**Background**

We sell racing drones and spares to hobby pilots through model shops. Our customers fly by the live picture from the nose, and many also want a clean film of each flight. We need a small six-rotor racing drone (an FPV hexacopter) that carries its own HD action camera. It will crash often and be repaired beside the track. It is a mid-priced product, so cost matters, but not ahead of flying.

**Goals**

- Nine minutes of mixed flying at a mean draw of 110 W.
- Full lift of at least 1.5 times the flying weight, with the craft in balance.
- In fast cruise, against 0.6 N of drag, the body lies within 3° of level.
- The pilot's picture is free of blades for 40° to each side, seen in plan.
- The film is free of rotor shake.
- A propeller, a motor or a motor's electronics can be changed without soldering. Covers come off by hand with at most 25 N.
- No propeller works loose in flight.

**Constraints**

- 2,000 craft a year.
- At most 350 mm wide and 330 mm long over the turning blades.
- Flying mass 370 g, with battery and HD camera.
- Three-cell lithium pack, 11.1 V. Rotors reach 23,300 rpm without load, to suit our flight settings.
- HD camera: 61 × 35 × 18 mm, 39 g, with its lens in a short end.
- Video on 5.8 GHz, radio control on 2.4 GHz.
- A hard landing on the belly, taken as 20 N downwards at every motor, must leave no bend.
- Outdoors in dry weather, 0 to 40 °C.

**Design reasoning**

**What the brief asks of each rotor**

My first mass estimate is about 415 g, over the 370 g asked, so I size the lift for 415 g. That is 69 g a rotor in a hover. The HD camera sits in the nose and puts the centre of mass about 10 mm ahead of the rotors' middle, so the front rotors carry about 80 g each and the rear ones 58 g.

To cruise level, the thrust itself must lean. A lean of 10° gives 4.07 N × tan 10° = 0.72 N forwards, against the 0.6 N of drag.

**Six discs round a clear view**

A 4 inch (101.6 mm) propeller is the starting point. A regular hexagon with its middle motors 215 mm apart fits the width, but its front motors stand only 107.5 mm apart. Their blades then come within 3 mm of the centreline, and the lens sees only about 20° to each side.

So I spread the front motors to 166 mm and set the rear pair at 132 mm. The front blades' inner edge now lies 32 mm from the centreline, and the view is clear for about 48° to each side.

The price is closeness. Along the discs, front and middle axes stand 101.7 mm apart, which is hardly more than a propeller. But the leaning discs lie in steps, 10 mm apart along the axis from front to middle and 13 mm from middle to rear, so their tips pass at different heights.

**Getting the lean into the arms**

A flat carbon plate with a wedge under each motor is the obvious way. The lugs span about 21 mm, so each wedge is 3.7 mm high at its thick side. It adds six pieces and needs longer screws. I twist the arms instead, so each motor sits square on its pad with short screws.

A plain 3 mm ABS frame won't do. At the root of the middle arm, 16.6 mm wide, 20 N × 65 mm gives 1,300 N mm. Over a section modulus of 16.6 × 3²/6 = 24.9 mm³ that is 52 MPa, above the roughly 40 MPa that ABS bears.

The frame is therefore a sandwich: a moulded ABS core, 2.08 mm thick, between two 0.46 mm skins of aluminium 6061-T6. The skins take about 78 MPa at that root. Round the openings in the deck I estimate up to 190 MPa, against a yield of 240 MPa.

At 2,000 a year a mould for the core pays, and it gives the twist for nothing. The skins are laser-cut and pressed, and a jig holds them to the core while the glue cures, because a loose skin springs back. Anodising and broken edges protect wires and hands.

**Wires inside the arms**

Three wires to each motor run in a channel of the core, 3.8 mm wide and 1.15 mm deep. Each wire is 1.1 mm thick, so three side by side take 3.5 mm. They end at a latched three-pin header under the arm, and a motor comes off with four screws and one plug.

**Direct drive**

23,300 rpm at 11.1 V means 2,100 rpm per volt, and so 4.5 mN m per ampere. At 4 A each motor gives 18 mN m. A hover takes about 2 A, so 9 mN m, at 11,000 rpm. I estimate 140 g of lift per rotor at 4 A. There is no gearing.

The stator, magnets and bearings are bought. The base and bell are turned, because they must suit these arms and two hands of thread. Thrust pulls the bell off its base, and a clip under the lower bearing holds it.

Three rotors turn clockwise, and neighbours always turn against each other. The clockwise ones have left-hand M4 studs, so drag tightens every spinner. One hand of thread for all would let drag loosen three of them. The propellers are moulded in PA6, in two hands.

**Electronics that pull out**

Six speed controllers, each 26 × 19 mm, would cover 2,960 mm² if laid flat. The whole I/O board has about 2,900 mm². So they stand on edge, at a pitch of 5.5 mm, in polarised sockets, and the flight controller plugs in behind them. It goes in one way only. A foam keeper in the canopy presses on the speed controllers. It stands 2 mm above the front half of the flight controller's board, whose 3.4 mm pins therefore can't lift straight out of their sockets.

Each controller ends its pulses at 4.5 A, so the phase contacts are rated for at least 5 A. The supply sees about 7 A in a hover and 24 A at full thrust. XT30 connectors bear 15 A for good and 30 A in bursts. A 40 A fuse opens only on a short circuit.

**Two cameras, one above the other**

The pilot's camera is a 32 mm board that hangs through a slot in the deck, on a moulded carriage of PC-ABS. The carriage also holds the power module and the video transmitter, with its antenna leaning 9° forward.

The HD camera hangs below on a plate and four silicone balls. Bolted to the frame, it would feel the rotors at 11,000/60 = 183 Hz. The pilot camera's board ends 2.4 mm above it, so a rib of the core stops the plate after 1.8 mm. Below, it has only 1.4 mm to the belly's floor, and in a hard landing it may touch. If a drop test shows harm, the belly must be deeper.

The pack, 70 × 48 × 19 mm and 1.7 Ah, hangs behind the camera in an elastic band, between stops on the core.

**Covers**

Canopy and belly are vacuum-formed from polycarbonate sheet of 0.85 and 1.1 mm, which thins to about 0.5 and 0.65 mm at the tabs. That keeps tooling cheap at this volume and the shells light. Each has three tabs, which sprung fingers of the core catch. I estimate 12 N to push a shell on and 19 N to pull it off. A 14 mm hole in the canopy's tail passes the USB plug and lets warm air out.

**Assembly and service**

1. Bond the lower skin to the core and the headers to that skin. Lay, solder, pot and test the wires, then bond on the top skin and the frame board, and solder the wires to that board.
2. Build the motors, screw them on over rubber washers and plug them in.
3. Rivet on the carriage with its camera, then hang the HD plate.
4. Fit the power module, transmitter and pack, then the I/O board and its plug-in boards.
5. Stick on the HD camera, clip on the canopy, screw on the antenna and fit the propellers.
6. Plug in the pack and clip on the belly.

To change a pack, take off the belly. To change a speed controller, unscrew the antenna and take off the canopy.

**Check against the brief**

- Width over the blades: met, 317 mm against 350 mm. Length: met, 293 mm against 330 mm.
- Mass: missed, at an estimated 415 g against 370 g. Bought pieces alone weigh about 237 g, of which the pack and HD camera are 148 g. The metal-skinned frame is part of the price, and thinner skins would raise the stress in a hard landing. Before release the pieces we make must shed 45 g, unless you allow 415 g. The model doesn't have this saving yet.
- Flying time: 11.1 V × 1.7 Ah = 18.9 Wh, or 10.3 minutes at 110 W. Nine minutes use 87% of the pack. To be tested.
- Lift: in balance the rear rotors must stay at about 100 g, so the total is about 760 g, or 1.8 times the weight. To be tested.
- Level cruise: met. 0.6 N asks for a lean of 8.4°, so the body lies 1.6° nose up, against 3° allowed.
- Clear view: met, about 48° to each side against 40°.
- Rotor speed: 2,100 × 11.1 = 23,300 rpm, with no margin. It isn't shown yet with our own bell. If it measures low, the winding must change.
- Film free of shake: to be tested.
- Hard landing: estimated 190 MPa against 240 MPa, to be tested. In a harder crash an arm bends before the nylon screws break, and a bent frame is replaced whole. Whether that can be done beside the track is open: try it before release, and if it can't, the arms must be stronger.
- 40 °C air: with full thrust held on the spot, a controller's processor reaches an estimated 118 °C, against its limit of 125 °C. To be tested.
- Repair without soldering: met for propellers, motors and speed controllers.
- Covers: estimated 19 N against 25 N, to be tested.
- Propellers staying tight: drag tightens every spinner, but a rotor that slows suddenly pulls the other way. To be tested.
- Pack, HD camera and radio bands: met, by the bought units (three cells, 11.1 V; 5.8 and 2.4 GHz) and the room left for them, with 61 × 35 × 18 mm for the camera.
- Weather: nothing is sealed, so dry weather only. A pack at 0 °C gives less, to be tested. Nine minutes leave 13% for that loss; if it is greater, the craft needs a larger pack.
- Radio range: the receiver's aerials stay inside the canopy, above metal skins. Range is to be tested.
- Cost at 2,000 a year: not costed.

design.py (build123d, millimetres) builds the pieces and their assembly, and ends with product, the parts list, where each made piece names the folder of its shop programs. Its other words: bodies: what moves as one, the first standing still; joins: how the copies of a body hold; joints: a tree, each at 0 in the pose drawn; cables: drawn only; order: each copy with the way it comes from, and how far; show: about six seconds of the product at work; in_place: wound, tied or threaded where it sits; yearly: how many are made in a year; spec: the ratings, loads, sizes and flows of such a product; drives: what moves each axis; balances: it walks, flies, swims or balances; tolerances: datums, sizes and fits that matter, by piece. Part 1 of 3:

FILE: design.py
"""Six-rotor FPV racing drone, film build. The nose points to -y; +x is the craft's left."""
import functools
import math

from build123d import *


# ---- Frame. Heights on the body count from the top of the deck.
DECK_H = 35  # deck above the floor
LEAN = 10  # all rotors lean forward
FRAME_T, SKIN_T = 3.0, 0.46
CORE_TOP, CORE_BOTTOM = -SKIN_T, SKIN_T - FRAME_T
SKIN_BREAK = 0.2  # each skin's open edges, all round and in the pads' holes, are broken before anodising
PADS = [(83, -99, -4), (107.5, 0, 3), (66, 94, 6.5)]  # front, middle and rear motor, left side
TWISTS = [(46, 59), (46, 80), (30, 48)]  # each arm twists between these x
BANDS = [(-125, -50), (-50, 24), (24, 120)]  # and lies between these y
HALF_SPAN = 130
BOLT_R, LUG_ANGLES, LUG_HOLE, PAD_HOLE = 11, (45, 135, 225, 315), 2.2, 7.5
SKIN_HOLE, CORE_HOLE = 2.6, 2.9  # upright, with room for the leaning screws
PAD_TIP, PAD_HALF, PAD_R, PAD_NOTCH, NOTCH_R = 14.3, 2.9, 2.8, 6.2, 4
NOSE_Y, TAIL_Y, LENS_SLOT = -99.5, 66.5, 8.3
CAMERA_SLOT = (16.8, -80.3, -75)  # half width, front, rear
# Left halves of the openings through the deck, as corners (x, y, radius); the bars between them tie the arms together
DECK_WINDOWS = [[(7.5, -62, 4), (7.5, -50, 4)], [(16.5, -25.2, 2), (16.5, -2, 6)], [(12, 22, 6), (15.5, 45.2, 0.5), (8.5, 45.2, 0.5), (8.5, 48.6, 1.5)]]
# Left halves of the lower skin's openings, which also pass the pack's stops
LOWER_WINDOWS = [DECK_WINDOWS[0], [(16.5, -27.7, 2.5), (16.5, -2, 6)], [(12, 22, 6), (16, 48.6, 2.5)]]
# Openings in the core alone, which lighten it between the skins: x and y of each end, width
CORE_POCKETS = [
    (13.5, -85.5, 30, -85, 6), (13, -93.5, 19, -92.5, 5), (23.5, -75.5, 26, -75.5, 9), (28, -63.5, 28, -66.5, 5.5), (12.5, -45, 12.5, -60, 6.5), (40.4, -38, 40.6, -54, 5),
    (4.8, -35, 4.8, -39, 7.5), (33, -28, 38.5, -29.5, 7), (27.5, -19.5, 29.5, -21, 5), (9.5, 4, 9.5, 16, 7), (18, 4, 18, 16, 6.5), (17, 55, 20.5, 54, 5),
]
SKIN_BACK = 0.8  # the metal stands back from the rivets, the camera's board and the bumper, so that they touch only the core
CHANNEL_W, CHANNEL_DEPTH, CHANNEL_BEND = 3.8, 1.15, 7
HEADERS = [(62, -87, -24), (86, -10, 14), (53.5, 76, 53)]  # motor headers under the arms: x, y, heading of the arm
CHANNELS = [[(12, -22.3), (17, -22.3), (34.4, -39.7), (34.4, -76), (39.4, -81), (48, -81)], [(15, -9), (24, -9), (41, -21)], [(13.5, 41.5), (19, 42), (27, 51), (46.5, 67)]]
HEADER_TAILS, HEADER_TAIL_L, HEADER_PITCH, HEADER_SLOT = -1.5, 1.5, 2.0, (2.6, 7)
SHROUD, SHROUD_T, SHROUD_BACK, SHROUD_KEY, PLUG_L, LATCH = (7.1, 8.4, 3.4), 0.5, 2.6, 0.9, 7, 0.5  # length, width and height of a header's shroud
HEADER_POCKET = (-0.5, 5.6, 6.4)  # in the core, round the soldered tails, and filled with potting: middle, length, width
# The shells' tabs pass through the frame. A sprung finger of the core presses each against the wall of its slot, with a nib in its eye:
# 4 N/mm over 0.75 mm, so that about 12 N push a shell on and 19 N pull it off
TAB_W, TAB_L, TAB_EYE, EYE_DEPTH, TAB_PLAY, TAB_MOUTH, TAB_SLOT = 6, 4.4, 3, 1.3, 0.1, (0.75, 1), (4.2, 9.4)
FINGER_L, FINGER_ROOT, FINGER_TIP, FINGER_GAP, FINGER_FREE = 11, 2.1, 1.1, 1.1, 0.15  # it lies free of both skins, and takes no glue
NIB_W, NIB_REACH, NIB_PRELOAD, NIB_LAND, NIB_LEAD = 1, 0.85, 0.25, 0.16, 30  # the nib holds on a face of 45 degrees, drawn into the eye's edge by its preload
CANOPY_TABS = [(41.9, -71.5, -13), (-41.9, -71.5, 193), (0, 62.4, 90)]  # x, y, outward heading
BELLY_TABS = [(27.8, -54, 0), (-27.8, -54, 180), (0, 56.1, 90)]
DAMPERS = [(side * 20.3, y) for y in (-66, -42) for side in (1, -1)]
DAMPER_HOLE, DAMPER_D, DAMPER_H, DAMPER_HEAD = 4, 8, 7, (6.4, 1.2)
BUMPER = (10, 1.2, -8.2)  # a rib behind the camera's slot stops the HD plate before the HD camera meets the pilot camera: half width, thickness, foot
RIVETS = [(12, -67.5), (-12, -67.5), (13, -37), (-13, -37), (0, -46)]
RIVET_D, RIVET_PLAY = 3, 0.1
LEAD_SLOT = (21, -54, 5.8, 13.2)  # passes the battery lead with its XT30 socket: x, y, width, length
COLLAR_T, COLLAR_OUT, COLLAR_PLAY = 0.8, 0.6, 0.25  # a collar of the core lines the slot and stands past both skins
PACK_STOPS, STOP_T, STOP_FOOT, STOP_PLAY = [(-14, 14, -1), (9, 15, 1), (-15, -9, 1)], 2.2, -12, 0.2  # under the core: from x, to x, before (-1) or behind the pack
HOOK_YS, HOOK_W, HOOK_ROOT, HOOK_TIP, HOOK_BARB, HOOK_PLAY, SHUT_OFF = (-16, 31), 6, 1.2, 0.9, 0.7, 0.15, 3  # four hooks of the core hold the I/O board down
DOWELS, DOWEL_D, DOWEL_PLAY = [(0, 1), (13, 48)], 2, 0.2  # on the core, through the top skin and the frame board
SPRUE_HOLE = (0, 10, 6)  # x, y, diameter

# ---- Shells
CANOPY_T, BELLY_T, SHELL_DRAFT, SKIRT = 0.5, 0.65, 3, 6.5  # the walls are drawn as thick as at the tabs, where forming thins them most
CANOPY_ROWS = [
    # y of crown and rim, crown z, then x z of ridge, valley, shoulder, crease and cheek, rim x, ledge, roundness
    (-99.8, -100.5, 11, 2.6, 10.6, 4.9, 9.4, 6.5, 7.6, 7.6, 5.2, 8, 2.6, 8.2, 0, 1),
    (-98.2, -99.1, 13.6, 3.2, 13, 6, 11.6, 8, 9.4, 9.4, 6.3, 9.8, 3.2, 10, 0, 1),
    (-95.4, -97.8, 14.4, 3.4, 13.8, 6.5, 12.2, 8.7, 9.8, 10.2, 6.5, 10.7, 3.2, 11, 0, 1),
    (-93.8, -96.8, 16.6, 3.6, 16.4, 7.6, 14.4, 11, 11.4, 13.4, 7.6, 14.4, 3.7, 15, 0, 0.8),
    (-89, -93.8, 21.4, 6.4, 21.8, 11.5, 19, 16.5, 15, 20.2, 10, 22.8, 5, 24.6, 0.3, 0.5),
    (-81, -87, 25.8, 10.7, 27.2, 15.5, 24.8, 20.8, 21, 24.8, 15.6, 29.6, 7.8, 33.8, 0.6, 0.4),
    (-71, -76, 29.5, 12.6, 31.6, 17, 29.6, 22.4, 26.8, 27, 23, 34.2, 12, 40.4, 0.8, 0.35),
    (-60, -62, 32.8, 11.2, 35.2, 15.7, 32.8, 22, 30.8, 27.6, 27.8, 36.4, 14.8, 43.2, 1, 0.35),
    (-48, -48, 36.2, 8.4, 38.6, 13, 35.6, 20.2, 33.4, 27.6, 30.6, 37, 16.4, 43.4, 1.2, 0.35),
    (-35, -35, 38.8, 6.4, 41, 11.2, 37.6, 19, 34.4, 27.4, 31.2, 36, 16.6, 42, 1.5, 0.35),
    (-27, -25, 40, 5.5, 41.6, 10.4, 38.2, 18, 34.4, 26.8, 30.2, 34.6, 16, 40.2, 1.5, 0.35),
    (-20, -19, 40.4, 5, 41.4, 10, 37.8, 16.8, 33.6, 22.4, 27.6, 29.4, 14.2, 38.2, 0, 0.6),
    (-7, -7, 39.2, 4.6, 39.2, 9.6, 36.4, 15.5, 32.6, 20.6, 26.4, 26.2, 13.5, 32.8, 0, 0.9),
    (6, 6, 36.2, 4.8, 35.8, 9.8, 34.2, 15.4, 30.8, 20.3, 25.2, 25, 13, 28.2, 0, 1),
    (19, 19, 35, 5, 34.6, 10, 33.2, 15.4, 30, 20.2, 24.4, 24.8, 12.6, 26.6, 0, 1),
    (32, 33, 33.4, 5, 33, 10, 31.6, 15, 28.5, 19.7, 23.2, 24.1, 11.8, 25.6, 0, 1),
    (43.5, 45, 28.4, 4.6, 28.1, 9.3, 26.8, 13.8, 24.1, 18.1, 19.5, 22.1, 9.9, 23.4, 0, 1),
    (53.5, 55, 19.6, 3.7, 19.4, 7.4, 18.4, 11, 16.5, 14.4, 13.3, 17.6, 6.7, 18.8, 0, 1),
    (59.5, 60.3, 10.5, 2.4, 10.4, 4.8, 9.8, 7.2, 8.8, 9.4, 7, 11.5, 3.5, 12.3, 0, 1),
    (61.8, 62.2, 4.5, 1.4, 4.4, 2.8, 4.2, 4.2, 3.7, 5.5, 3, 6.7, 1.5, 7.2, 0, 1),
]
HOOD_Y, MAST_HOLE = -99.1, 8.5  # the hood rolls in to a lip, and is trimmed open in front of the lens
TAIL_HOLE, TAIL_HOLE_Y, TAIL_HOLE_Z = 14, 56, 17  # lets the USB plug in and the cooling air out
BELLY = [(13, -97.8, 30), (28, -89.5, 9), (26.9, 48, 10), (15, 56, 12)]  # corners of its rim: x, y, radius
BELLY_EDGE_R, BELLY_HOLE, BELLY_HOLE_Z = 3.5, 20, -21
KEEPER_T, KEEPER_SQUEEZE, KEEPER_FOOT = 6, 0.5, (20, 18)  # foam under the canopy's spine keeps the plug-in boards down; y and z of its foot, over the flight controller

# ---- Motor. Heights count from the top of the arm's pad.
CUSHION_D, CUSHION_T, SCREW_D, SCREW_L, NUT_H = 5, 0.8, 2, 8, 1.6
LUG_W, LUG_T, LUG_ROOT_R = 5.2, 1.5, 2.5
BASE_Z, LUG_TOP = CUSHION_T, CUSHION_T + LUG_T
DRUM_D, DRUM_TOP, VENT_D, VENT_R, LEAD_NOTCH = 17.8, 3.6, 3, 6.1, 4  # a flat of each nut lies against the drum, so it can't turn
TUBE_D, STATOR_SEAT_D, TUBE_TOP = 6.56, 7.6, 11.3
STATOR_D, STATOR_BORE, STATOR_L, TEETH, POLES = 14, 6.6, 6, 9, 12
STATOR_Z = TUBE_TOP - STATOR_L
YOKE_D, TOOTH_W, TIP_T, COIL_OVER = 8.2, 1.3, 0.6, 1.1
BEARING_D, BEARING_W, FLANGE_D, FLANGE_T, RACE_D, BALL_D = 5, 2.5, 6.2, 0.6, 3.1, 0.8  # MF52ZZ
BEARING_SEAT_D = BEARING_D - 0.005  # a light press, with retaining compound
SHAFT_D, SHAFT_END, SHAFT_TOP, SHAFT_NOSE = 2, -1.2, 17.4, (1.6, 0.5)  # its tapered nose stops on the floor of the cap's hole
SHAFT_PRESS, SHAFT_SEAT = 0.01, (12.45, 14.7)  # the press seat ends under the stud; above it the shaft is a slip fit, in retaining compound
SHAFT_SLIP = 0.01  # off the journal, which slides through both bearings by hand
SHIM_T, CLIP_T, GROOVE_D, GROOVE_W = 0.2, 0.4, 1.5, 0.5  # DIN 6799; the lower shim is picked in steps of 0.05 to leave 0.1 of end play
CLIP_Z = BASE_Z - FLANGE_T - SHIM_T - CLIP_T
GROOVE_Z = CLIP_Z - 0.03
BELL_D, RING_BORE, RING_Z, RING_TOP, BOND = 17.7, 16.1, 4.3, 13.7, 0.04
MAGNET_BORE, MAGNET_Z, MAGNET_L = 14.5, 5, 6.6
RING_NECK, RING_NECK_L = 15.8, 0.8  # a rib in the bore, on which the magnets stop; above it the cap's spigot enters
BOSS_D, BOSS_Z, CAP_Z, CAP_RIM, SEAT_D, SEAT_Z = 5, 12.2, 12.7, 14.3, 12, 15
WINDOWS, WINDOW_D, WINDOW_R = 6, 3, 5.8
STUD_D, STUD_PITCH, STUD_TOP, THREAD_Z, STUD_ROOT_R = 4, 0.7, 26.5, 19, 0.3  # M4; left-hand on the clockwise rotors, so that drag tightens every spinner
DIMPLE_D = 1.6  # in the tip of a left-hand stud, to tell it by
SHAFT_DRILL, REAM_SHORT = 1.85, 0.4  # the hole has a flat floor, and the reamer stops short of it
EDGE = 0.3  # lead-in chamfers

# ---- Propeller and spinner
PROP_R, PROP_PITCH, ROOT_ANGLE = 50.8, 114.3, 34  # 4 x 4.5 inch
HUB_D, HUB_H, HUB_BORE, HUB_DRAFT = 12.6, 6.3, 5, 1
ADAPTER_D, ADAPTER_H, ADAPTER_BORE, ADAPTER_SINK = 6.6, 2, 4.1, 0.5  # sunk in the hub, so that the stub of its gate clears the cap
FLUTES, FLUTE_D, FLUTE_DEPTH, RIB_CRUSH = 8, 3, 0.3, 0.09  # the ribs between the ring's flutes are crushed in the hub
BLADE = [(4, 6, 1.7), (9, 7.8, 1.6), (15, 10.4, 1.4), (22, 12, 1.3), (30, 11.6, 1.2), (38, 10.3, 1.1), (44, 8.6, 1), (48.5, 6.9, 1), (PROP_R, 4.5, 0.9)]  # radius, chord, thickness
BLADE_LAND, CAMBER, BLADE_DROP = 0.7, 0.04, 0.7
SPINNER_D, SPINNER_H, SPINNER_SKIRT, SPINNER_TIP_R = 9.2, 12, 2.5, 2.2
SPINNER_THREAD, SPINNER_DRILL_DEPTH, TOMMY_D, TOMMY_Z = 6.4, 7.6, 1.5, 8.2
SPOT_D, SPOT_X = 2.1, 2.8  # a spot face at each mouth of the tommy hole, so that the drill starts square: diameter, from the axis
BLADE_ANGLES = [56, 88, 160, 34, 93, 139]
HANDS = [-1, 1, -1, 1, -1, 1]  # 1 turns anticlockwise, seen from above
ROTORS = ["front left", "middle left", "rear left", "rear right", "middle right", "front right"]
LEAD_ANGLES = [90, 180, 180, 0, 0, 90]  # where the leads leave each motor, bedded in silicone in the notch of its base

# ---- Cameras, carriage and video
CAMERA_Y, CAMERA_Z, CAMERA_TILT = -77, 3.9, 1
CAMERA_BOARD, CAMERA_BOARD_T, CAMERA_HOLES, CAMERA_SCREWS, CAMERA_EAR_T = 32, 1.6, 28, 20, 2.2
LENS_D, LENS_L, GLASS_D = 14, 20.6, 9
LENS_THREAD, LENS_HOLDER, LENS_IN = 12, 12, 5  # M12 x 0.5
CAMERA_RIVET_D, TAPPING_D, TAPPING_L, TAPPING_PILOT = 2, 2.2, 9.5, 1.8
CARRIAGE_T, CARRIAGE_HALF, CARRIAGE_END, TRAY_NOTCH = 1.2, 16.6, -30, (7, 4)  # the notch clears the camera's back: half width, depth
CORNER_R, RIB_ROOT_R = 0.6, 0.4  # the carriage's inside corners; round a corner its outside has one wall more
POST_IN, POST_T, POST_TOP, BLOCK_L, BLOCK_W, BLOCK_TOP, GUSSET_T = 7.8, 2.0, 20.8, 6, 4.4, 6.6, 1.6
TOWER_HALF, TOWER_FRONT, TOWER_TOP, TOWER_T, DRAFT = 9, -42, 22, 1.1, 1
SHOE, SHOE_PLAY = (8.5, 13.5, -33.5, -24.5, 11), 0.1  # two shoes take the transmitter's foot and the antenna nut's torque: from x, to x, from y, to y, top
SHOE_RELIEF = (1.4, 0.7)  # a round groove along a shoe's walls lets the foot seat on the floor: width, depth
TIE_W, TIE_T, TIE_HEAD, TIE_HOLE, TIE_AT = 2.5, 1, (4.5, 3.5), 3.2, (-8.5, 15)  # a cable tie passes through the tower and round the transmitter: y and z on the mast
HD_PLATE = (24.6, 15, -75.4, -37.7, 1.5)  # half width, at its waist, front, rear, thickness
HD_PLATE_Z = -FRAME_T - DAMPER_H - HD_PLATE[4]
HD_CAMERA, HD_CAMERA_Y, HD_PAD_T = (35, 61, 18), -60, 3
MAST_Y, MAST_Z, MAST_LEAN = -27.1, 2.6, 9
VTX, TAPE_T = (24, 7, 28), 1
SMA_D, SMA_TOP, SMA_NUT, SMA_SKIRT = 6.35, 44.5, (8, 42, 48), (7.6, 39.2)  # SMA, 1/4-36: nut across flats, from, to; its round skirt: diameter, from
SLEEVE_TOP, STEM_D, STEM_TOP, RADOME_D, RADOME_RIM, RADOME_TOP = 69.8, 3.8, 121.5, 34, 131.5, 146

# ---- Boards and supply
CONTACT_GRIP = 0.02  # by which a contact is smaller than its pin
PITCH, PIN, PIN_HOLE, BAR_H, SOCKET_H, PIN_OUT, PIN_TAIL = 2.54, 0.64, 1.0, 2.5, 4, 3.4, 2.4  # 0.1 inch headers, low profile
FRAME_BOARD = [(19.5, -24, 1.5), (19.5, -10.5, 1.5), (4, -10.5, 2), (4, 38, 2), (18, 38, 1.5), (18, 51, 2)]  # bonded on the top skin; its joints lie in the deck's openings
FRAME_BOARD_TOP = 0.8
FRONT_ROW, REAR_ROW = (-18, 12), (47, 6)  # y, pins
LANDS = [(3.81, -22.5), (11.43, -13.2), (3.81, 42.3)]  # where each arm's three wires are soldered, in line with their pins
IO_BOARD, IO_T = [(21, -21, 2), (21, 37, 4), (12, 50.5, 3)], 1.2
IO_Z = FRAME_BOARD_TOP + SOCKET_H + BAR_H
IO_TOP = IO_Z + IO_T
ESC_ROWS, ESC_PINS = [-13 + 5.5 * k for k in range(6)], 6
ESC_BOARD, ESC_T, ESC_BACK = [(13, -4, 1), (13, 11.5, 2), (9.5, 15, 2)], 1.0, 1.5
FC_BOARD, FC_T, FC_Y, FC_ROW_X = [(15.5, -13, 2), (15.5, 13, 3)], 1.0, 32.5, 13
FC_PINS = {1: 9, -1: 8}  # ways of its left row (supply and radio) and its right row (throttles), so that neither mates with the other's socket
FC_Z = IO_TOP + SOCKET_H + BAR_H
FC_KEY = 2  # in the left row this way is plugged and has no pin, so that the board goes in one way only
RX_ROW, RX_PINS = (18.2, 27), 7
INLET, INLET_PITCH, INLET_HOLE, INLET_H, INLET_PLUG_H, CUP_H = (-17.6, -12.5), 5, 2.7, 7, 5, 3  # XT30
POWER_BOARD, POWER_T, POWER_Y, POWER_TAPE_T = [(16, -12, 2), (16, 12, 2)], 1.0, -57.5, 2
POWER_Z = CARRIAGE_T + POWER_TAPE_T
POWER_LEADS, POWER_LEAD_PITCH, POWER_LEAD_HOLE, POWER_PLUG_Y = 12, 6, 1.8, 9
RECEIVER, RECEIVER_Y = (18, 26, 3.6), 30
RECEIVER_Z = IO_Z - TAPE_T - RECEIVER[2]  # taped under the I/O board, and lifted out with it
BATTERY, BATTERY_Y, BATTERY_PAD_T = (48, 70, 19), 10, 2
BATTERY_TOP = -FRAME_T - BATTERY_PAD_T
BAND_W, BAND_T, BAND_SLOT = 13, 0.8, (1.6, 15)
BATTERY_PLUG = (22.9, -41, -26.4)  # stowed beside the HD camera; with the belly off, its leads let it be drawn 25 mm below the camera, where two hands part it

UP = (Align.CENTER, Align.CENTER, Align.MIN)
DOWN = (Align.CENTER, Align.CENTER, Align.MAX)
SLOPE = math.tan(math.radians(LEAN))
PAD_T = FRAME_T * math.cos(math.radians(LEAN))
BAND_X = (BATTERY[0] + BAND_T) / 2


# ---- Places on the deck
def on_arm(arm, x, y, side=1):
    """The leaning top of an arm, above the point x, y."""
    _, pad_y, pad_z = PADS[arm]
    return Pos(side * x, y, pad_z + (y - pad_y) * SLOPE) * Rot(LEAN, 0, 0)


ARMS = [(0, 1), (1, 1), (2, 1), (2, -1), (1, -1), (0, -1)]
SEATS = [on_arm(arm, *PADS[arm][:2], side) for arm, side in ARMS]
LUGS = [Rot(0, 0, angle) * Pos(BOLT_R, 0) for angle in LUG_ANGLES]
HEADER_SEATS = [on_arm(arm, *HEADERS[arm][:2], side) * Rot(0, 0, 90 + side * HEADERS[arm][2]) for arm, side in ARMS]
MAST = Pos(0, MAST_Y, MAST_Z) * Rot(MAST_LEAN, 0, 0)
TIE_WAY = MAST * Pos(0, *TIE_AT) * Rot(0, 90, 0)
CAMERA = Pos(0, CAMERA_Y, CAMERA_Z) * Rot(-CAMERA_TILT, 0, 0)
CAMERA_RIVET_SPOTS = [(side * CAMERA_HOLES / 2, CAMERA_HOLES / 2) for side in (1, -1)]
CAMERA_SCREW_SPOTS = [(side * CAMERA_SCREWS / 2, 0) for side in (1, -1)]
ESC_SEATS = [Pos(0, y + ESC_T + PITCH / 2, IO_TOP + SOCKET_H + BAR_H + ESC_BACK) * Rot(90, 0, 0) for y in ESC_ROWS]
CANOPY_EYE_Z, BELLY_EYE_Z = -EYE_DEPTH, EYE_DEPTH - FRAME_T
HOOKS = [Pos(0, y) * Rot(0, 0, heading) * Pos(IO_BOARD[0][0] + HOOK_PLAY, 0) for y in HOOK_YS for heading in (0, 180)]


# ---- Sketch helpers
def both_sides(half):
    return [*half, *((-x, y, r) for x, y, r in reversed(half))]


def rounded_edges(corners, closed=True):
    """Lines and tangent arcs through corners (x, y, radius)."""
    points, ends, edges = [Vector(x, y) for x, y, _ in corners], [], []
    for k, (p, (_, _, r)) in enumerate(zip(points, corners)):
        a, b = (points[k - 1] - p).normalized(), (points[(k + 1) % len(points)] - p).normalized()
        half = math.radians(a.get_angle(b)) / 2
        ends.append((p + a * (r / math.tan(half)), p + (a + b).normalized() * (r / math.sin(half) - r), p + b * (r / math.tan(half))) if r else (p, p, p))
    for k, (start, middle, end) in enumerate(ends):
        if corners[k][2]:
            edges.append(Edge.make_three_point_arc(start, middle, end))
        if closed or k < len(ends) - 1:
            edges.append(Edge.make_line(end, ends[(k + 1) % len(ends)][0]))
    return edges


def rounded(corners):
    face = Face(Wire(rounded_edges(corners)))
    return face if face.normal_at().Z > 0 else -face


def through(knots, steps, roundness, first=None, last=None):
    """Points on a smooth curve through knots; a knot of low roundness is a crease."""
    ways = [(b - a).normalized() for a, b in zip(knots, knots[1:])]
    slopes = [first or ways[0], *((a + b).normalized() * r for a, b, r in zip(ways, ways[1:], roundness)), last or ways[-1]]
    points = [knots[0]]
    for a, b, p, q, n in zip(knots, knots[1:], slopes, slopes[1:], steps):
        h = (b - a).length
        points += [a * ((1 + 2 * t) * (1 - t) ** 2) + p * (h * t * (1 - t) ** 2) + b * (t * t * (3 - 2 * t)) + q * (h * t * t * (t - 1)) for t in ((k + 1) / n for k in range(n))]
    return points


def spline(points):
    return Edge.make_spline(points, parameters=list(range(len(points))))


def row(count, x=0.0, y=0.0, heading=0.0, pitch=PITCH):
    """The pins of a straight connector, about its middle."""
    c, s = math.cos(math.radians(heading)), math.sin(math.radians(heading))
    return [(x + c * (k - (count - 1) / 2) * pitch, y + s * (k - (count - 1) / 2) * pitch) for k in range(count)]


# ---- Frame
def pad_corners(arm):
    """Round a motor pad, anticlockwise from the lug at 225 degrees: two corners of each lug, then a notch."""
    x, y, _ = PADS[arm]
    corners = []
    for lug in range(225, 585, 90):
        for angle, u, v, r in ((lug, PAD_TIP, -PAD_HALF, PAD_R), (lug, PAD_TIP, PAD_HALF, PAD_R), (lug + 45, PAD_NOTCH, 0, NOTCH_R)):
            p = Vector(u, v).rotate(Axis.Z, angle)
            corners.append((x + p.X, y + p.Y * math.cos(math.radians(LEAN)), r))
    return corners


def frame_edge():
    """The frame's left edge from the lens slot to the tail."""
    front, middle, rear = (pad_corners(arm) for arm in range(3))
    return [
        (LENS_SLOT, NOSE_Y, 0.5), (25, -96, 45), (39.6, -84.8, 2), (70.7, -96.8, 2), *front[:9], (75, -86.4, 20), (56, -78.6, 30), (45.7, -69, 2),
        (44.5, -29.4, 2), (99.6, -12.4, 10), *middle[2:11], (95.3, -2.1, 2), (37.2, -13.5, 1.2),
        (28, 4, 40), (28, 37.5, 28), (53, 64.5, 60), (64.3, 81, 2), *rear[3:11], (54.6, 88.4, 2), (44, 75.5, 40), (21, 59, 2), (13, TAIL_Y, 14),
    ]


def frame_outline(back=0.0):
    """With the slot for the pilot camera, whose edges may stand back from its board and from the bumper."""
    half, front, rear = CAMERA_SLOT
    return both_sides([(half + back, rear + 2 * back, 1 + 3 * back), (half + back, front, 1 + 3 * back), (LENS_SLOT, front, 1), *frame_edge()])


def skin_windows(lower):
    return [both_sides(corners) for corners in (LOWER_WINDOWS if lower else DECK_WINDOWS)]


def arm_height(arm, x, y):
    start, end = TWISTS[arm]
    t = min(max((abs(x) - start) / (end - start), 0), 1)
    return t * t * (3 - 2 * t) * (PADS[arm][2] + (y - PADS[arm][1]) * SLOPE)


@functools.cache
def layer(top, bottom):
    """A slab that lies flat under the deck and twists along each arm into the lean of its pad."""
    def cut(arm, x):
        y0, y1 = BANDS[arm]
        return Wire.make_polygon([(x, y, arm_height(arm, x, y) + z) for y, z in ((y0, bottom), (y1, bottom), (y1, top), (y0, top))])

    blocks = []
    for arm, (start, end) in enumerate(TWISTS):
        blocks.append(Solid.make_loft([cut(arm, -start), cut(arm, start)], True))
        for side in (1, -1):
            blocks.append(Solid.make_loft([cut(arm, side * (start + (end - start) * k / 6)) for k in range(7)]))
            blocks.append(Solid.make_loft([cut(arm, side * end), cut(arm, side * HALF_SPAN)], True))
    return blocks[0].fuse(*blocks[1:]).clean()


def plan(place):
    """A place on an arm, seen from above."""
    return Pos(place.position.X, place.position.Y) * Rot(0, 0, math.degrees(math.atan2(place.x_axis.direction.Y, place.x_axis.direction.X)))


def tab_places(tabs):
    return [Pos(x, y) * Rot(0, 0, heading) for x, y, heading in tabs]


def catches():
    """Place, tab thickness and way of each finger. At its place the tab comes down through z = 0, and lies against a wall at x = 0.
    The fingers lie inside the shells; those at the belly's sides lie outside, clear of the dampers."""
    outside = Pos(-BELLY_T, 0) * Rot(0, 0, 180)
    belly = [place * turn * Pos(0, 0, -FRAME_T) * Rot(180, 0, 0) for place, turn in zip(tab_places(BELLY_TABS), (outside, outside, Pos()))]
    return [(place, thick, way) for places, thick in ((tab_places(CANOPY_TABS), CANOPY_T), (belly, BELLY_T)) for place, way in zip(places, (1, -1, 1))]


def channel_corners(arm, side):
    points = [*CHANNELS[arm], HEADERS[arm][:2]]
    return [(side * x, y, CHANNEL_BEND * (0 < k < len(points) - 1)) for k, (x, y) in enumerate(points)]


def screw_spots(z):
    """Where the leaning motor screws cross the frame at the height z."""
    return [tuple((seat * lug * Pos(0, 0, z * PAD_T / FRAME_T)).position)[:2] for seat in SEATS for lug in LUGS]


def skin_slots(lower):
    """Place and size of each slot: for the shells' tabs, the battery's lead and band, and the motor headers' tails or the hooks."""
    x, y, width, length = LEAD_SLOT
    bent_back = FINGER_FACE - FINGER_TIP - FINGER_GAP  # a nib stands through both skins, so their slots leave it the same room as the core does
    slots = [(plan(place * Pos(bent_back + TAB_SLOT[0] / 2, 0)), TAB_SLOT) for place, _, _ in catches()]
    slots += [(Pos(x, y), (width + 2 * (COLLAR_T + COLLAR_PLAY), length + 2 * (COLLAR_T + COLLAR_PLAY)))]
    slots += [(Pos(side * BAND_X, BATTERY_Y), (BAND_SLOT[0] + 0.4, BAND_SLOT[1] + 0.4)) for side in (1, -1)]
    if lower:
        return slots + [(plan(seat * Pos(HEADER_TAILS, 0, -PAD_T)), HEADER_SLOT) for seat in HEADER_SEATS]
    return slots + [(place * Pos(0.5, 0), (3, HOOK_W + 2.4)) for place in HOOKS]


def skin_holes(top, lower):
    """Diameter and places of each kind of small hole."""
    return [
        (SKIN_HOLE, screw_spots(top - SKIN_T / 2)),
        (DAMPER_HOLE + SKIN_BACK, DAMPERS), (RIVET_D + 2 * SKIN_BACK, RIVETS), *([] if lower else [(DOWEL_D + 2 * DOWEL_PLAY, DOWELS)]),
    ]


def skin_rims():
    """A skin from above, with only those edges that a hand meets."""
    outline = rounded(frame_outline(SKIN_BACK))
    with BuildSketch() as rims:
        add(outline)
        with Locations(*[plan(seat) for seat in SEATS]):
            Circle(PAD_HOLE / 2, mode=Mode.SUBTRACT)
    return rims.face()


def skin(top, lower):
    outline, slab = skin_rims(), layer(top, top - SKIN_T)
    windows = [rounded(corners) for corners in skin_windows(lower)]
    with BuildPart() as sheet:
        extrude(outline, amount=20, both=True)
        add(slab, mode=Mode.INTERSECT)
        edges = [edge for face in sheet.faces() if face.normal_at().Z * (-1 if lower else 1) > 0.5 for edge in face.edges()]
        chamfer([edge for edge in edges if edges.count(edge) == 1], SKIN_BREAK)  # round the open face
        with BuildSketch():
            add(windows)
            for place, (width, length) in skin_slots(lower):
                with Locations(place):
                    SlotOverall(length, width, rotation=90)
            for d, spots in skin_holes(top, lower):
                with Locations(*spots):
                    Circle(d / 2)
        extrude(amount=20, both=True, mode=Mode.SUBTRACT)
    return sheet.part


def make_top_skin():
    return skin(0, False)


def make_bottom_skin():
    return skin(CORE_BOTTOM, True)


FINGER_FACE = TAB_PLAY - FINGER_GAP


def nib_tip(thick):
    """The x and z of the middle of a nib's crest."""
    eye_edge = EYE_DEPTH + math.sqrt(TAB_EYE**2 - NIB_W**2) / 2
    return NIB_REACH - thick, NIB_REACH - NIB_PRELOAD + NIB_LAND / 2 - eye_edge


def catch_room(thick, way):
    """The slot of a tab, with its flared mouth, and the room in which its finger bends."""
    end, relief, (flare, depth) = TAB_W / 2 + 1, nib_tip(thick)[0] + FINGER_GAP, TAB_MOUTH
    with BuildPart() as room:
        with BuildSketch(Plane.XY.offset(-FRAME_T)):
            add(rounded([(x, way * y, r) for x, y, r in (
                (TAB_PLAY, -end, 0), (TAB_PLAY, -1.5, 0), (relief, -1.5, 0.5), (relief, 1.5, 0.5), (TAB_PLAY, 1.5, 0), (TAB_PLAY, FINGER_L, 0.5),
                (FINGER_FACE - FINGER_ROOT - FINGER_GAP, FINGER_L, 0.5), (FINGER_FACE - FINGER_TIP - FINGER_GAP, 0, 0), (FINGER_FACE - FINGER_TIP, -end, 0.5),
            )]))
        extrude(amount=FRAME_T)
        with BuildSketch(Plane.XZ):
            Polygon((TAB_PLAY, CORE_TOP - depth), (TAB_PLAY + flare, CORE_TOP), (TAB_PLAY, CORE_TOP), align=None)
        extrude(amount=end, both=True)
    return room.part


def finger(thick, way):
    """A tapered spring. Its nib has a long ramp that stands out of the frame to meet the tab."""
    (x, z), back, root = nib_tip(thick), FINGER_FACE - FINGER_TIP, FINGER_FACE - FINGER_ROOT
    top, bottom = z + NIB_LAND / 2 + (x - back - 0.6) / math.tan(math.radians(NIB_LEAD)), z - NIB_LAND / 2 - (x - FINGER_FACE)
    with BuildPart() as spring:
        with BuildSketch(Plane.XY.offset(CORE_BOTTOM + FINGER_FREE)):
            add(rounded([(u, way * v, r) for u, v, r in (
                (FINGER_FACE, -NIB_W / 2, 0), (FINGER_FACE, FINGER_L, 0.5), (TAB_PLAY, FINGER_L, 0), (TAB_PLAY, FINGER_L + 1, 0),
                (root - FINGER_GAP, FINGER_L + 1, 0), (root - FINGER_GAP, FINGER_L, 0), (root, FINGER_L, 0.5), (back, NIB_W / 2, 0), (back, -NIB_W / 2, 0),
            )]))
        extrude(amount=CORE_TOP - CORE_BOTTOM - 2 * FINGER_FREE)
        with BuildSketch(Plane.XZ):
            Polygon((x, z - NIB_LAND / 2), (x, z + NIB_LAND / 2), (back + 0.6, top), (back, top), (back, bottom), (FINGER_FACE, bottom), align=None)
        extrude(amount=NIB_W / 2, both=True)
    return spring.part


def hook_back(z):
    """The x of a hook's inner face, which leans in toward its barb."""
    return (IO_TOP + HOOK_PLAY - z) * math.tan(math.radians(SHUT_OFF))


def hook():
    barb, foot = IO_TOP + HOOK_PLAY, CORE_TOP - 0.2
    profile = [(hook_back(foot), foot), (hook_back(foot) + HOOK_ROOT, foot), (HOOK_TIP, barb), (HOOK_TIP - 0.1, barb + 2.2), (0.3, barb + 2.2), (-HOOK_BARB, barb + 0.5), (-HOOK_BARB, barb), (0, barb)]
    return Solid.make_loft([Wire.make_polygon([(x, side * (HOOK_W / 2 - z * math.tan(math.radians(DRAFT))), z) for x, z in profile]) for side in (1, -1)], True)


def hook_window():
    """The room under a barb, open through the core."""
    with BuildPart() as room:
        with BuildSketch(Plane.XY.offset(IO_TOP + HOOK_PLAY)):
            Rectangle(FINGER_GAP, HOOK_W, align=(Align.MAX, Align.CENTER))
        extrude(amount=-FRAME_T - IO_TOP - HOOK_PLAY, taper=-SHUT_OFF)
    return room.part


def ribs_under():
    """The pack's stops and the HD plate's bumper."""
    half, thick, foot = BUMPER
    ribs = [drafted(-half, half, CAMERA_SLOT[2], CAMERA_SLOT[2] + thick, CORE_BOTTOM, foot)]
    for start, end, way in PACK_STOPS:
        face = BATTERY_Y + way * (BATTERY[1] / 2 + STOP_PLAY)
        ribs.append(drafted(start, end, *sorted((face, face + way * STOP_T)), CORE_BOTTOM, STOP_FOOT))
    return ribs


def core_sketch():
    """The core from above, with all that goes straight through it."""
    outline, windows = rounded(frame_outline()), [rounded(both_sides(half)) for half in DECK_WINDOWS]
    lead_x, lead_y, lead_w, lead_l = LEAD_SLOT
    with BuildSketch() as sketch:
        add(outline)
        add(windows, mode=Mode.SUBTRACT)
        for x0, y0, x1, y1, width in CORE_POCKETS:
            for side in (1, -1):
                SlotCenterPoint((side * (x0 + x1) / 2, (y0 + y1) / 2), (side * x1, y1), width, mode=Mode.SUBTRACT)
        with Locations((BAND_X, BATTERY_Y), (-BAND_X, BATTERY_Y)):
            SlotOverall(BAND_SLOT[1], BAND_SLOT[0], rotation=90, mode=Mode.SUBTRACT)
        with Locations((lead_x, lead_y)):
            SlotOverall(lead_l, lead_w, rotation=90, mode=Mode.SUBTRACT)
        with Locations(*[plan(seat) for seat in SEATS]):
            Circle(PAD_HOLE / 2, mode=Mode.SUBTRACT)
        with Locations(*[plan(seat * Pos(HEADER_POCKET[0], 0, -PAD_T / 2)) for seat in HEADER_SEATS]):
            RectangleRounded(*HEADER_POCKET[1:], 1, mode=Mode.SUBTRACT)
        with Locations(*screw_spots(-FRAME_T / 2)):
            Circle(CORE_HOLE / 2, mode=Mode.SUBTRACT)
        with Locations(*DAMPERS):
            Circle(DAMPER_HOLE / 2, mode=Mode.SUBTRACT)
        with Locations(*RIVETS):
            Circle((RIVET_D + RIVET_PLAY) / 2, mode=Mode.SUBTRACT)
    return sketch.sketch


@functools.cache
def core_as_moulded():
    sketch, slab = core_sketch(), layer(CORE_TOP, CORE_BOTTOM)
    tracks = [Face(Wire(rounded_edges(channel_corners(arm, side), False)).offset_2d(CHANNEL_W / 2)) for arm, side in ARMS]
    channels = [Solid.extrude(Pos(0, 0, -20) * track, (0, 0, 40)) & layer(CORE_TOP + 1, CORE_TOP - CHANNEL_DEPTH) for track in tracks]
    rooms = [place * catch_room(thick, way) for place, thick, way in catches()] + [place * hook_window() for place in HOOKS]
    springs = [place * finger(thick, way) for place, thick, way in catches()] + [place * hook() for place in HOOKS]
    ribs, dowel = ribs_under(), turned([(0, CORE_TOP), (DOWEL_D / 2, CORE_TOP), (DOWEL_D / 2, FRAME_BOARD_TOP), (DOWEL_D / 2 - EDGE, FRAME_BOARD_TOP + EDGE), (0, FRAME_BOARD_TOP + EDGE)])
    lead_x, lead_y, lead_w, lead_l = LEAD_SLOT
    with BuildPart() as core:
        extrude(sketch, amount=20, both=True)
        add(slab, mode=Mode.INTERSECT)
        with BuildSketch(Plane.XY.offset(-FRAME_T / 2)):
            with Locations((lead_x, lead_y)):
                SlotOverall(lead_l + 2 * COLLAR_T, lead_w + 2 * COLLAR_T, rotation=90)
                SlotOverall(lead_l, lead_w, rotation=90, mode=Mode.SUBTRACT)
        extrude(amount=FRAME_T / 2 + COLLAR_OUT, both=True)
        for channel in channels:
            add(channel, mode=Mode.SUBTRACT)
        add(rooms, mode=Mode.SUBTRACT)
        add(springs + ribs)
        with Locations(*DOWELS):
            add(dowel)
    return core.part


def make_frame_core():
    moulding = core_as_moulded()
    with BuildPart() as core:
        add(moulding)
        with Locations(SPRUE_HOLE[:2]):
            Cylinder(SPRUE_HOLE[2] / 2, 3 * FRAME_T, mode=Mode.SUBTRACT)
    return core.part


# ---- Shells
def canopy_rib(y_crown, y_rim, crown, *sizes):
    """Half a rib of the canopy, from its crown down to the skirt that the tabs are cut from."""
    *pairs, rim, ledge, roundness = sizes
    ridge, valley, shoulder, crease, cheek = (Vector(x, 0, z) for x, z in zip(pairs[::2], pairs[1::2]))
    groove = crease + (shoulder - crease) * 0.35 + Vector(-0.3, 0, -0.6) * ledge
    down = Vector(math.tan(math.radians(SHELL_DRAFT)), 0, -1)
    knots = [Vector(0, 0, crown), ridge, valley, shoulder, groove, crease, cheek, Vector(rim, 0, 0)]
    half = through(knots, [3, 3, 2, 2, 2, 4, 4], [roundness, 1, 1, 1, roundness, 1], Vector(1, 0, 0), down.normalized())
    half += [half[-1] + down * (SKIRT * k / 3) for k in (1, 2, 3)]
    return [Vector(p.X, y_rim + (y_crown - y_rim) * p.Z / crown, p.Z) for p in half]


@functools.cache
def canopy_body(wall=0.0):
    """The canopy as a solid; with a wall, the room inside it."""
    ribs = [canopy_rib(*sizes) for sizes in CANOPY_ROWS]
    net = list(zip(*[through(line, [2] * len(ribs), [1] * len(ribs)) for line in zip(*ribs)]))
    ends = [Plane(rib[0], z_dir=(rib[0] - rib[-1]).cross(Vector(way, 0, 0))) for rib, way in ((net[0], 1), (net[-1], -1))]
    wires = []
    for i, rib in enumerate(net):
        half = []
        for j, p in enumerate(rib):
            along = ends[i > 0].z_dir * (-1 if i else 1) if i in (0, len(net) - 1) else net[i + 1][j] - net[i - 1][j]
            across = rib[min(j + 1, len(rib) - 1)] - rib[j - 1] if j else Vector(1, 0, 0)
            half.append(p - across.cross(along).normalized() * wall)
        line = [*(Vector(-p.X, p.Y, p.Z) for p in half[:0:-1]), *half]
        wires.append(Wire([spline(line), Edge.make_line(line[-1], line[0])]))
    body = Solid.make_loft(wires)
    for end in ends * bool(wall):
        body = body.split(end.offset(wall), Keep.TOP).solid()
    return body


def tab_blanks(tabs, rim, way):
    """What is left of a shell's skirt after trimming."""
    with BuildPart() as blanks:
        with BuildSketch(Plane.XY.offset(rim)):
            with Locations(*tab_places(tabs)):
                Rectangle(TAB_W, TAB_W)
        extrude(amount=way * TAB_L)
    return blanks.part


def make_canopy():
    outside, room, tabs = canopy_body(), canopy_body(CANOPY_T), tab_blanks(CANOPY_TABS, 0, -1)
    with BuildPart() as waste:
        Box(2 * HALF_SPAN, 2 * HALF_SPAN, 2 * SKIRT, align=DOWN)
        add(tabs, mode=Mode.SUBTRACT)
    with BuildPart() as canopy:
        add(outside, clean=False)
        add(waste.part, clean=False, mode=Mode.SUBTRACT)
        add(room, clean=False, mode=Mode.SUBTRACT)
        with Locations((0, HOOD_Y)):
            Box(40, 10, 40, align=(Align.CENTER, Align.MAX, Align.CENTER), mode=Mode.SUBTRACT)
        with Locations(MAST * Pos(0, 0, SMA_SKIRT[1] - 3)):
            Cylinder(MAST_HOLE / 2, 12, mode=Mode.SUBTRACT)
        with Locations(Pos(0, TAIL_HOLE_Y, TAIL_HOLE_Z) * Rot(90, 0, 0)):
            Cylinder(TAIL_HOLE / 2, 20, mode=Mode.SUBTRACT)
        with Locations(*[place * Pos(0, 0, CANOPY_EYE_Z) * Rot(0, 90, 0) for place in tab_places(CANOPY_TABS)]):
            Cylinder(TAB_EYE / 2, 4, mode=Mode.SUBTRACT)
    return canopy.part


def keeper_corners():
    """As y and z: along the canopy's spine, round the foot, and back over the speed controllers."""
    (foot_y, foot_z), cards = KEEPER_FOOT, ESC_SEATS[0].position.Z + ESC_BOARD[-1][1] - KEEPER_SQUEEZE
    spine = [(y, crown - CANOPY_T, 0) for y, _, crown, *_ in CANOPY_ROWS if MAST_Y < y - 1 < FC_Y]
    return [*spine, (spine[-1][0], foot_z, 1), (foot_y, foot_z, 1), (foot_y, cards, 1), (spine[0][0], cards, 1)]


def make_board_keeper():
    outline = rounded(keeper_corners())
    with BuildPart() as keeper:
        extrude(outline, amount=KEEPER_T)
    return keeper.part


@functools.cache
def belly_body(wall=0.0):
    """The belly as a solid, with its skirt; with a wall, the room inside it."""
    rim, top = rounded(both_sides(BELLY)), SKIRT + wall - FRAME_T
    with BuildPart() as body:
        with BuildSketch(Plane.XY.offset(top)):
            add(rim)
            offset(amount=(top + FRAME_T) * math.tan(math.radians(SHELL_DRAFT)) - wall)
        extrude(amount=wall - DECK_H - top, taper=SHELL_DRAFT)
        fillet(body.faces().sort_by(Axis.Z)[0].edges(), BELLY_EDGE_R - wall)
    return body.part


def make_belly_shell():
    outside, room, tabs = belly_body(), belly_body(BELLY_T), tab_blanks(BELLY_TABS, -FRAME_T, 1)
    with BuildPart() as waste:
        with Locations((0, 0, -FRAME_T)):
            Box(2 * HALF_SPAN, 2 * HALF_SPAN, 2 * SKIRT, align=UP)
        add(tabs, mode=Mode.SUBTRACT)
    with BuildPart() as belly:
        add(outside)
        add(waste.part, mode=Mode.SUBTRACT)
        add(room, mode=Mode.SUBTRACT)
        with Locations(Pos(0, BELLY[0][1], BELLY_HOLE_Z) * Rot(90, 0, 0)):
            Cylinder(BELLY_HOLE / 2, 12, mode=Mode.SUBTRACT)
        with Locations(*[place * Pos(0, 0, BELLY_EYE_Z) * Rot(0, 90, 0) for place in tab_places(BELLY_TABS)]):
            Cylinder(TAB_EYE / 2, 4, mode=Mode.SUBTRACT)
    return belly.part


# ---- Motor
def turned(profile):
    """A solid of revolution about z through (radius, z) points."""
    with BuildPart() as solid:
        with BuildSketch(Plane.XZ):
            Polygon(*profile, align=None)
        revolve(axis=Axis.Z)
    return solid.part


def ring(outer, bore, z, length):
    with BuildPart() as solid:
        with BuildSketch(Plane.XY.offset(z)):
            Circle(outer / 2)
            Circle(bore / 2, mode=Mode.SUBTRACT)
        extrude(amount=length)
    return solid.part


def base_outline():
    """The motor base from above: a disc with four lugs."""
    with BuildSketch() as cross:
        Circle(DRUM_D / 2)
        for angle in LUG_ANGLES[:2]:
            SlotCenterToCenter(2 * BOLT_R, LUG_W, rotation=angle)
        fillet([v for v in cross.vertices() if abs(math.hypot(v.X, v.Y) - DRUM_D / 2) < 0.01 and abs(v.Y) > 0.01], LUG_ROOT_R)
    return cross.sketch


def make_motor_base():
    outline = base_outline()
    with BuildPart() as base:
        with BuildSketch(Plane.XY.offset(BASE_Z)):
            add(outline)
        extrude(amount=LUG_T)
        with Locations((0, 0, BASE_Z)):
            for d, top in ((DRUM_D, DRUM_TOP), (STATOR_SEAT_D, STATOR_Z), (TUBE_D, TUBE_TOP)):
                Cylinder(d / 2, top - BASE_Z, align=UP)
        chamfer(base.faces().sort_by(Axis.Z)[-1].edges(), EDGE / 2)
        with BuildSketch(Plane.XY.offset(LUG_TOP)):
            with Locations((VENT_R + LEAD_NOTCH / 2, 0)):
                SlotCenterToCenter(LEAD_NOTCH, LEAD_NOTCH)
        extrude(amount=DRUM_TOP - LUG_TOP, mode=Mode.SUBTRACT)
        Hole(BEARING_SEAT_D / 2)
        chamfer(base.edges(Select.LAST).filter_by(GeomType.CIRCLE), EDGE)
        with Locations(*LUGS):
            Hole(LUG_HOLE / 2)
        with PolarLocations(VENT_R, 4):
            Hole(VENT_D / 2)
    return base.part


def make_stator():
    with BuildPart() as stack:
        with BuildSketch(Plane.XY.offset(STATOR_Z)):
            Circle(STATOR_D / 2)
            Circle(STATOR_D / 2 - TIP_T, mode=Mode.SUBTRACT)
            with PolarLocations(STATOR_D / 2, TEETH, 180 / TEETH):
                Rectangle(3, 1.1, mode=Mode.SUBTRACT)
            with PolarLocations((STATOR_D - TIP_T) / 4, TEETH):
                Rectangle((STATOR_D - TIP_T) / 2, TOOTH_W)
            Circle(YOKE_D / 2)
            Circle(STATOR_BORE / 2, mode=Mode.SUBTRACT)
        extrude(amount=STATOR_L)
    return stack.part


def make_winding():
    """Nine coils, and the ring of links between them."""
    links = ring(YOKE_D + 1.2, YOKE_D + 0.2, STATOR_Z - COIL_OVER, 0.6)
    with BuildPart() as coil:
        with BuildSketch(Plane.YZ.offset(YOKE_D / 2 + 0.1)):
            with Locations((0, STATOR_Z + STATOR_L / 2)):
                RectangleRounded(TOOTH_W + 1.6, STATOR_L + 2 * COIL_OVER, 1.3)
                Rectangle(TOOTH_W, STATOR_L, mode=Mode.SUBTRACT)
        extrude(amount=2)
    with BuildPart() as winding:
        add(links)
        with PolarLocations(0, TEETH):
            add(coil.part)
    return winding.part


def make_magnet_ring():
    blank = ring(RING_BORE - BOND, MAGNET_BORE, MAGNET_Z, MAGNET_L)
    with BuildPart() as magnets:
        add(blank)
        with PolarLocations(MAGNET_BORE / 2, POLES):
            Box(1.1, 0.6, 4 * RING_TOP, mode=Mode.SUBTRACT)
    return magnets.part


def ring_bore():
    """From the open end, past the magnets and their rib, to the mouth that takes the cap."""
    bore, neck, step = RING_BORE / 2, RING_NECK / 2, MAGNET_Z + MAGNET_L
    rib = [(bore, step), (neck, step), (neck, step + RING_NECK_L), (bore, step + RING_NECK_L)]
    return [(bore + EDGE, RING_Z), (bore, RING_Z + EDGE), *rib, (bore, RING_TOP - EDGE), (bore + EDGE, RING_TOP)]


def make_flux_ring():
    return turned([*ring_bore(), (BELL_D / 2, RING_TOP), (BELL_D / 2, RING_Z)])

def cap_profile():
    """From the boss that faces the bearing, round the rim, to the tip of the propeller stud."""
    spigot = (RING_BORE - BOND) / 2
    return [
        (BOSS_D / 2, BOSS_Z), (BOSS_D / 2, CAP_Z), (spigot - EDGE, CAP_Z), (spigot, CAP_Z + EDGE), (spigot, RING_TOP), (BELL_D / 2, RING_TOP),
        (BELL_D / 2, CAP_RIM), (SEAT_D / 2, SEAT_Z), (STUD_D / 2, SEAT_Z), (STUD_D / 2, STUD_TOP - 0.5), (STUD_D / 2 - 0.5, STUD_TOP),
    ]


def bell_cap(left_hand):
    blank = turned([(0, BOSS_Z), *cap_profile(), (0, STUD_TOP)])
    bore, drill, reamed = SHAFT_D / 2, SHAFT_DRILL / 2, SHAFT_TOP - REAM_SHORT
    hole = turned([(0, BOSS_Z), (bore + EDGE, BOSS_Z), (bore, BOSS_Z + EDGE), (bore, reamed), (drill, reamed), (drill, SHAFT_TOP), (0, SHAFT_TOP)])
    with BuildPart() as cap:
        add(blank)
        fillet(cap.edges().filter_by(GeomType.CIRCLE).filter_by_position(Axis.Z, SEAT_Z, SEAT_Z).sort_by(SortBy.RADIUS)[0], STUD_ROOT_R)
        add(hole, mode=Mode.SUBTRACT)
        with PolarLocations(WINDOW_R, WINDOWS):
            Cylinder(WINDOW_D / 2, STUD_TOP, align=UP, mode=Mode.SUBTRACT)
        if left_hand:
            with Locations((0, 0, STUD_TOP)):
                Cone(0, DIMPLE_D / 2, DIMPLE_D / 2, align=DOWN, mode=Mode.SUBTRACT)
    return cap.part


def make_bell_cap():
    return bell_cap(False)


def make_left_hand_bell_cap():
    return bell_cap(True)


def shaft_rounds():
    """Journal, press seat and pilot: diameter, from, to."""
    start, end = SHAFT_SEAT
    return [(SHAFT_D - SHAFT_SLIP, SHAFT_END, start), (SHAFT_D + SHAFT_PRESS, start, end), (SHAFT_D - SHAFT_PRESS, end, SHAFT_TOP - SHAFT_NOSE[1])]


def make_motor_shaft():
    groove, rounds = ring(2 * SHAFT_D, GROOVE_D, GROOVE_Z, GROOVE_W), shaft_rounds()
    with BuildPart() as shaft:
        for d, start, end in rounds:
            with Locations((0, 0, start)):
                Cylinder(d / 2, end - start, align=UP)
        with Locations((0, 0, SHAFT_TOP)):
            Cone(rounds[-1][0] / 2, SHAFT_NOSE[0] / 2, SHAFT_NOSE[1], align=DOWN)
        chamfer(shaft.edges().filter_by(GeomType.CIRCLE).sort_by(Axis.Z)[0], EDGE / 2)
        add(groove, mode=Mode.SUBTRACT)
    return shaft.part


def ball_track(play):
    middle, half = BEARING_W / 2 - FLANGE_T, BALL_D / 2 + play
    return [(RACE_D / 2, middle - half), (RACE_D / 2 + 0.55 + play, middle - half), (RACE_D / 2 + 0.55 + play, middle + half), (RACE_D / 2, middle + half)]


def make_bearing_outer():
    """With its shields and raceway; the flange lies under z = 0."""
    top = BEARING_W - FLANGE_T
    return turned([(RACE_D / 2, -FLANGE_T), (FLANGE_D / 2, -FLANGE_T), (FLANGE_D / 2, 0), (BEARING_D / 2, 0), (BEARING_D / 2, top), (RACE_D / 2, top), *ball_track(0.02)[::-1]])


def make_bearing_inner():
    """With its row of balls, drawn as one rib"""
    top, shoulder = BEARING_W - FLANGE_T, RACE_D / 2 - 0.05
    return turned([(SHAFT_D / 2, top), (SHAFT_D / 2, -FLANGE_T), (shoulder, -FLANGE_T), *[(min(r, shoulder) if k in (0, 3) else r, z) for k, (r, z) in enumerate(ball_track(0))], (shoulder, top)])


def make_shim():
    return ring(RACE_D - 0.2, SHAFT_D + 0.05, 0, SHIM_T)


def make_shaft_clip():
    with BuildPart() as clip:
        with BuildSketch():
            Circle(2)
            Circle(GROOVE_D / 2, mode=Mode.SUBTRACT)
            Rectangle(4, 1.28, align=(Align.MIN, Align.CENTER), mode=Mode.SUBTRACT)
        extrude(amount=CLIP_T)
    return clip.part


def make_motor_pad():
    return ring(CUSHION_D, SCREW_D, 0, CUSHION_T)


def pan_screw(d, length, head_d, head_h, point):
    with BuildPart() as screw:
        Cylinder(head_d / 2, head_h, align=UP)
        fillet(screw.edges().sort_by(Axis.Z)[-1], head_h / 2)
        with Locations((0, 0, head_h)):
            for angle in (0, 90):
                Box(head_d / 2, 0.5, head_h / 2, rotation=(0, 0, angle), align=DOWN, mode=Mode.SUBTRACT)
        Cylinder(d / 2, length, align=DOWN)
        chamfer(screw.edges().sort_by(Axis.Z)[0], point)
    return screw.part


def make_motor_screw():
    return pan_screw(SCREW_D, SCREW_L, 4, 1.6, 0.24)


def make_motor_nut():
    with BuildPart() as nut:
        with BuildSketch():
            RegularPolygon(2, 6, major_radius=False, rotation=30)
            Circle(SCREW_D / 2, mode=Mode.SUBTRACT)
        extrude(amount=NUT_H)
    return nut.part


def plug_section(play):
    """The shroud's hollow, across the pins: two cut corners let the plug in one way up only."""
    half, top, bottom = SHROUD[1] / 2 - SHROUD_T - play, -SHROUD_T - play, SHROUD_T + play - SHROUD[2]
    return Plane.YZ.offset(HEADER_TAILS + SHROUD_BACK / 2) * rounded(both_sides([(half - SHROUD_KEY, bottom, 0), (half, bottom + SHROUD_KEY, 0), (half, top, 0)]))


def make_motor_header():
    """Three angled pins in a shroud with a catch on its side; it hangs under z = 0, and its pins point to +x."""
    (length, width, height), hollow = SHROUD, plug_section(0)
    with BuildPart() as header:
        with Locations((HEADER_TAILS - SHROUD_BACK / 2, 0)):
            Box(*SHROUD, align=(Align.MIN, Align.CENTER, Align.MAX))
        extrude(hollow, amount=length, mode=Mode.SUBTRACT)
        with BuildSketch(Plane.XY.offset(-height / 2)):
            Polygon((HEADER_TAILS, width / 2), (HEADER_TAILS + 3 * LATCH, width / 2), (HEADER_TAILS, width / 2 + LATCH), align=None)
        extrude(amount=1, both=True)
        with Locations(*row(3, HEADER_TAILS, 0, 90, HEADER_PITCH)):
            Box(0.5, 0.5, HEADER_TAIL_L, align=UP)
            with Locations((0, 0, -height / 2)):
                Box(5, 0.5, 0.5, align=(Align.MIN, Align.CENTER, Align.CENTER))
    return header.part


def make_motor_plug():
    """Its latch reaches along the shroud, and hooks behind the catch."""
    section, nose, side = plug_section(0.05), HEADER_TAILS + SHROUD_BACK / 2, SHROUD[1] / 2 + 0.05
    back, hook, arm = nose + PLUG_L, HEADER_TAILS - 0.05, side + LATCH
    with BuildPart() as plug:
        extrude(section, amount=PLUG_L)
        with BuildSketch(Plane.XY.offset(-SHROUD[2] / 2)):
            Polygon(
                (back, 0), (back, arm + LATCH), (hook - 1.4, arm + LATCH), (hook - 1.4, arm), (hook - 0.4, side), (hook, side), (hook, arm), (back - 1.2, arm), (back - 1.2, 0), align=None,
            )
        extrude(amount=1, both=True)
        with Locations(*[(x, y, -SHROUD[2] / 2) for x, y in row(3, nose, 0, 90, HEADER_PITCH)]):
            Box(8, 0.5 - CONTACT_GRIP, 0.5, mode=Mode.SUBTRACT)
    return plug.part


def make_potting():
    """It fills the lower skin's slot and the core's pocket round a header's tails; drawn a little inside them"""
    middle, length, width = HEADER_POCKET
    with BuildPart() as resin:
        with BuildSketch(Plane.XY.offset(SKIN_T + 0.05)):
            with Locations((middle, 0)):
                RectangleRounded(length - 0.6, width - 0.6, 1)
        extrude(amount=PAD_T - 2 * SKIN_T - 0.1)
        with BuildSketch():
            with Locations((HEADER_TAILS, 0)):
                SlotOverall(HEADER_SLOT[1] - 0.4, HEADER_SLOT[0] - 0.4, rotation=90)
        extrude(amount=SKIN_T + 0.05)
        with Locations(*row(3, HEADER_TAILS, 0, 90, HEADER_PITCH)):
            Box(0.5, 0.5, HEADER_TAIL_L, align=UP, mode=Mode.SUBTRACT)
    return resin.part


# ---- Propeller and spinner
def blade_line(radius, chord, thick, shares, face, hand):
    """Points across a blade, from the leading edge (share 0) back: face 1 is its top, -1 its underside, 0 its middle."""
    angle = min(math.atan(PROP_PITCH / (2 * math.pi * radius)), math.radians(ROOT_ANGLE))
    points = []
    for u in shares:
        belly = 6.75 * u * (1 - u) ** 2 * 0.4 + 4 * u * (1 - u) * 0.6
        depth = BLADE_LAND + (thick / math.cos(angle) - BLADE_LAND) * belly
        z = HUB_H - BLADE_DROP - u * chord * math.sin(angle) + 4 * CAMBER * chord * u * (1 - u) + face * depth / 2
        points.append(Vector(radius, hand * (0.5 - u) * chord * math.cos(angle), z))
    return points


@functools.cache
def blade(hand):
    shares, sections = [k / 6 for k in range(7)], []
    for sizes in BLADE:
        top, under = (blade_line(*sizes, shares, face, hand) for face in (1, -1))
        sections.append(Wire([spline(top), Edge.make_line(top[-1], under[-1]), spline(under[::-1]), Edge.make_line(under[0], top[0])]))
    return Solid.make_loft(sections)


def hub_bore():
    """The hole through the hub, with the seat of the adapter ring under it."""
    seat = ADAPTER_H + ADAPTER_SINK
    taper = math.tan(math.radians(HUB_DRAFT / 2)) * (HUB_H - seat)
    return turned([(0, 0), (ADAPTER_D / 2 + EDGE, 0), (ADAPTER_D / 2, EDGE), (ADAPTER_D / 2, seat), (HUB_BORE / 2 + taper, seat), (HUB_BORE / 2, HUB_H), (0, HUB_H)])


@functools.cache
def propeller(hand):
    wing, bore = blade(hand), hub_bore()
    with BuildPart() as prop:
        with BuildSketch():
            Circle(HUB_D / 2)
        extrude(amount=HUB_H, taper=HUB_DRAFT)
        with PolarLocations(0, 2):
            add(wing)
        add(bore, mode=Mode.SUBTRACT)
    return prop.part


def make_propeller_ccw():
    return propeller(1)


def make_propeller_cw():
    return propeller(-1)


def make_adapter_ring():
    blank = ring(ADAPTER_D + RIB_CRUSH, ADAPTER_BORE, 0, ADAPTER_H)
    with BuildPart() as adapter:
        add(blank)
        chamfer(adapter.faces().sort_by(Axis.Z)[-1].outer_wire().edges(), EDGE - 0.05)
        chamfer(adapter.faces().sort_by(Axis.Z)[0].inner_wires()[0].edges(), EDGE)
        with PolarLocations((ADAPTER_D + FLUTE_D) / 2 - FLUTE_DEPTH, FLUTES, 180 / FLUTES):
            Cylinder(FLUTE_D / 2, ADAPTER_H, align=UP, mode=Mode.SUBTRACT)
    return adapter.part


TOMMY_MOUTHS = [Pos(side * SPOT_X, 0, TOMMY_Z) * Rot(0, side * 90, 0) for side in (1, -1)]
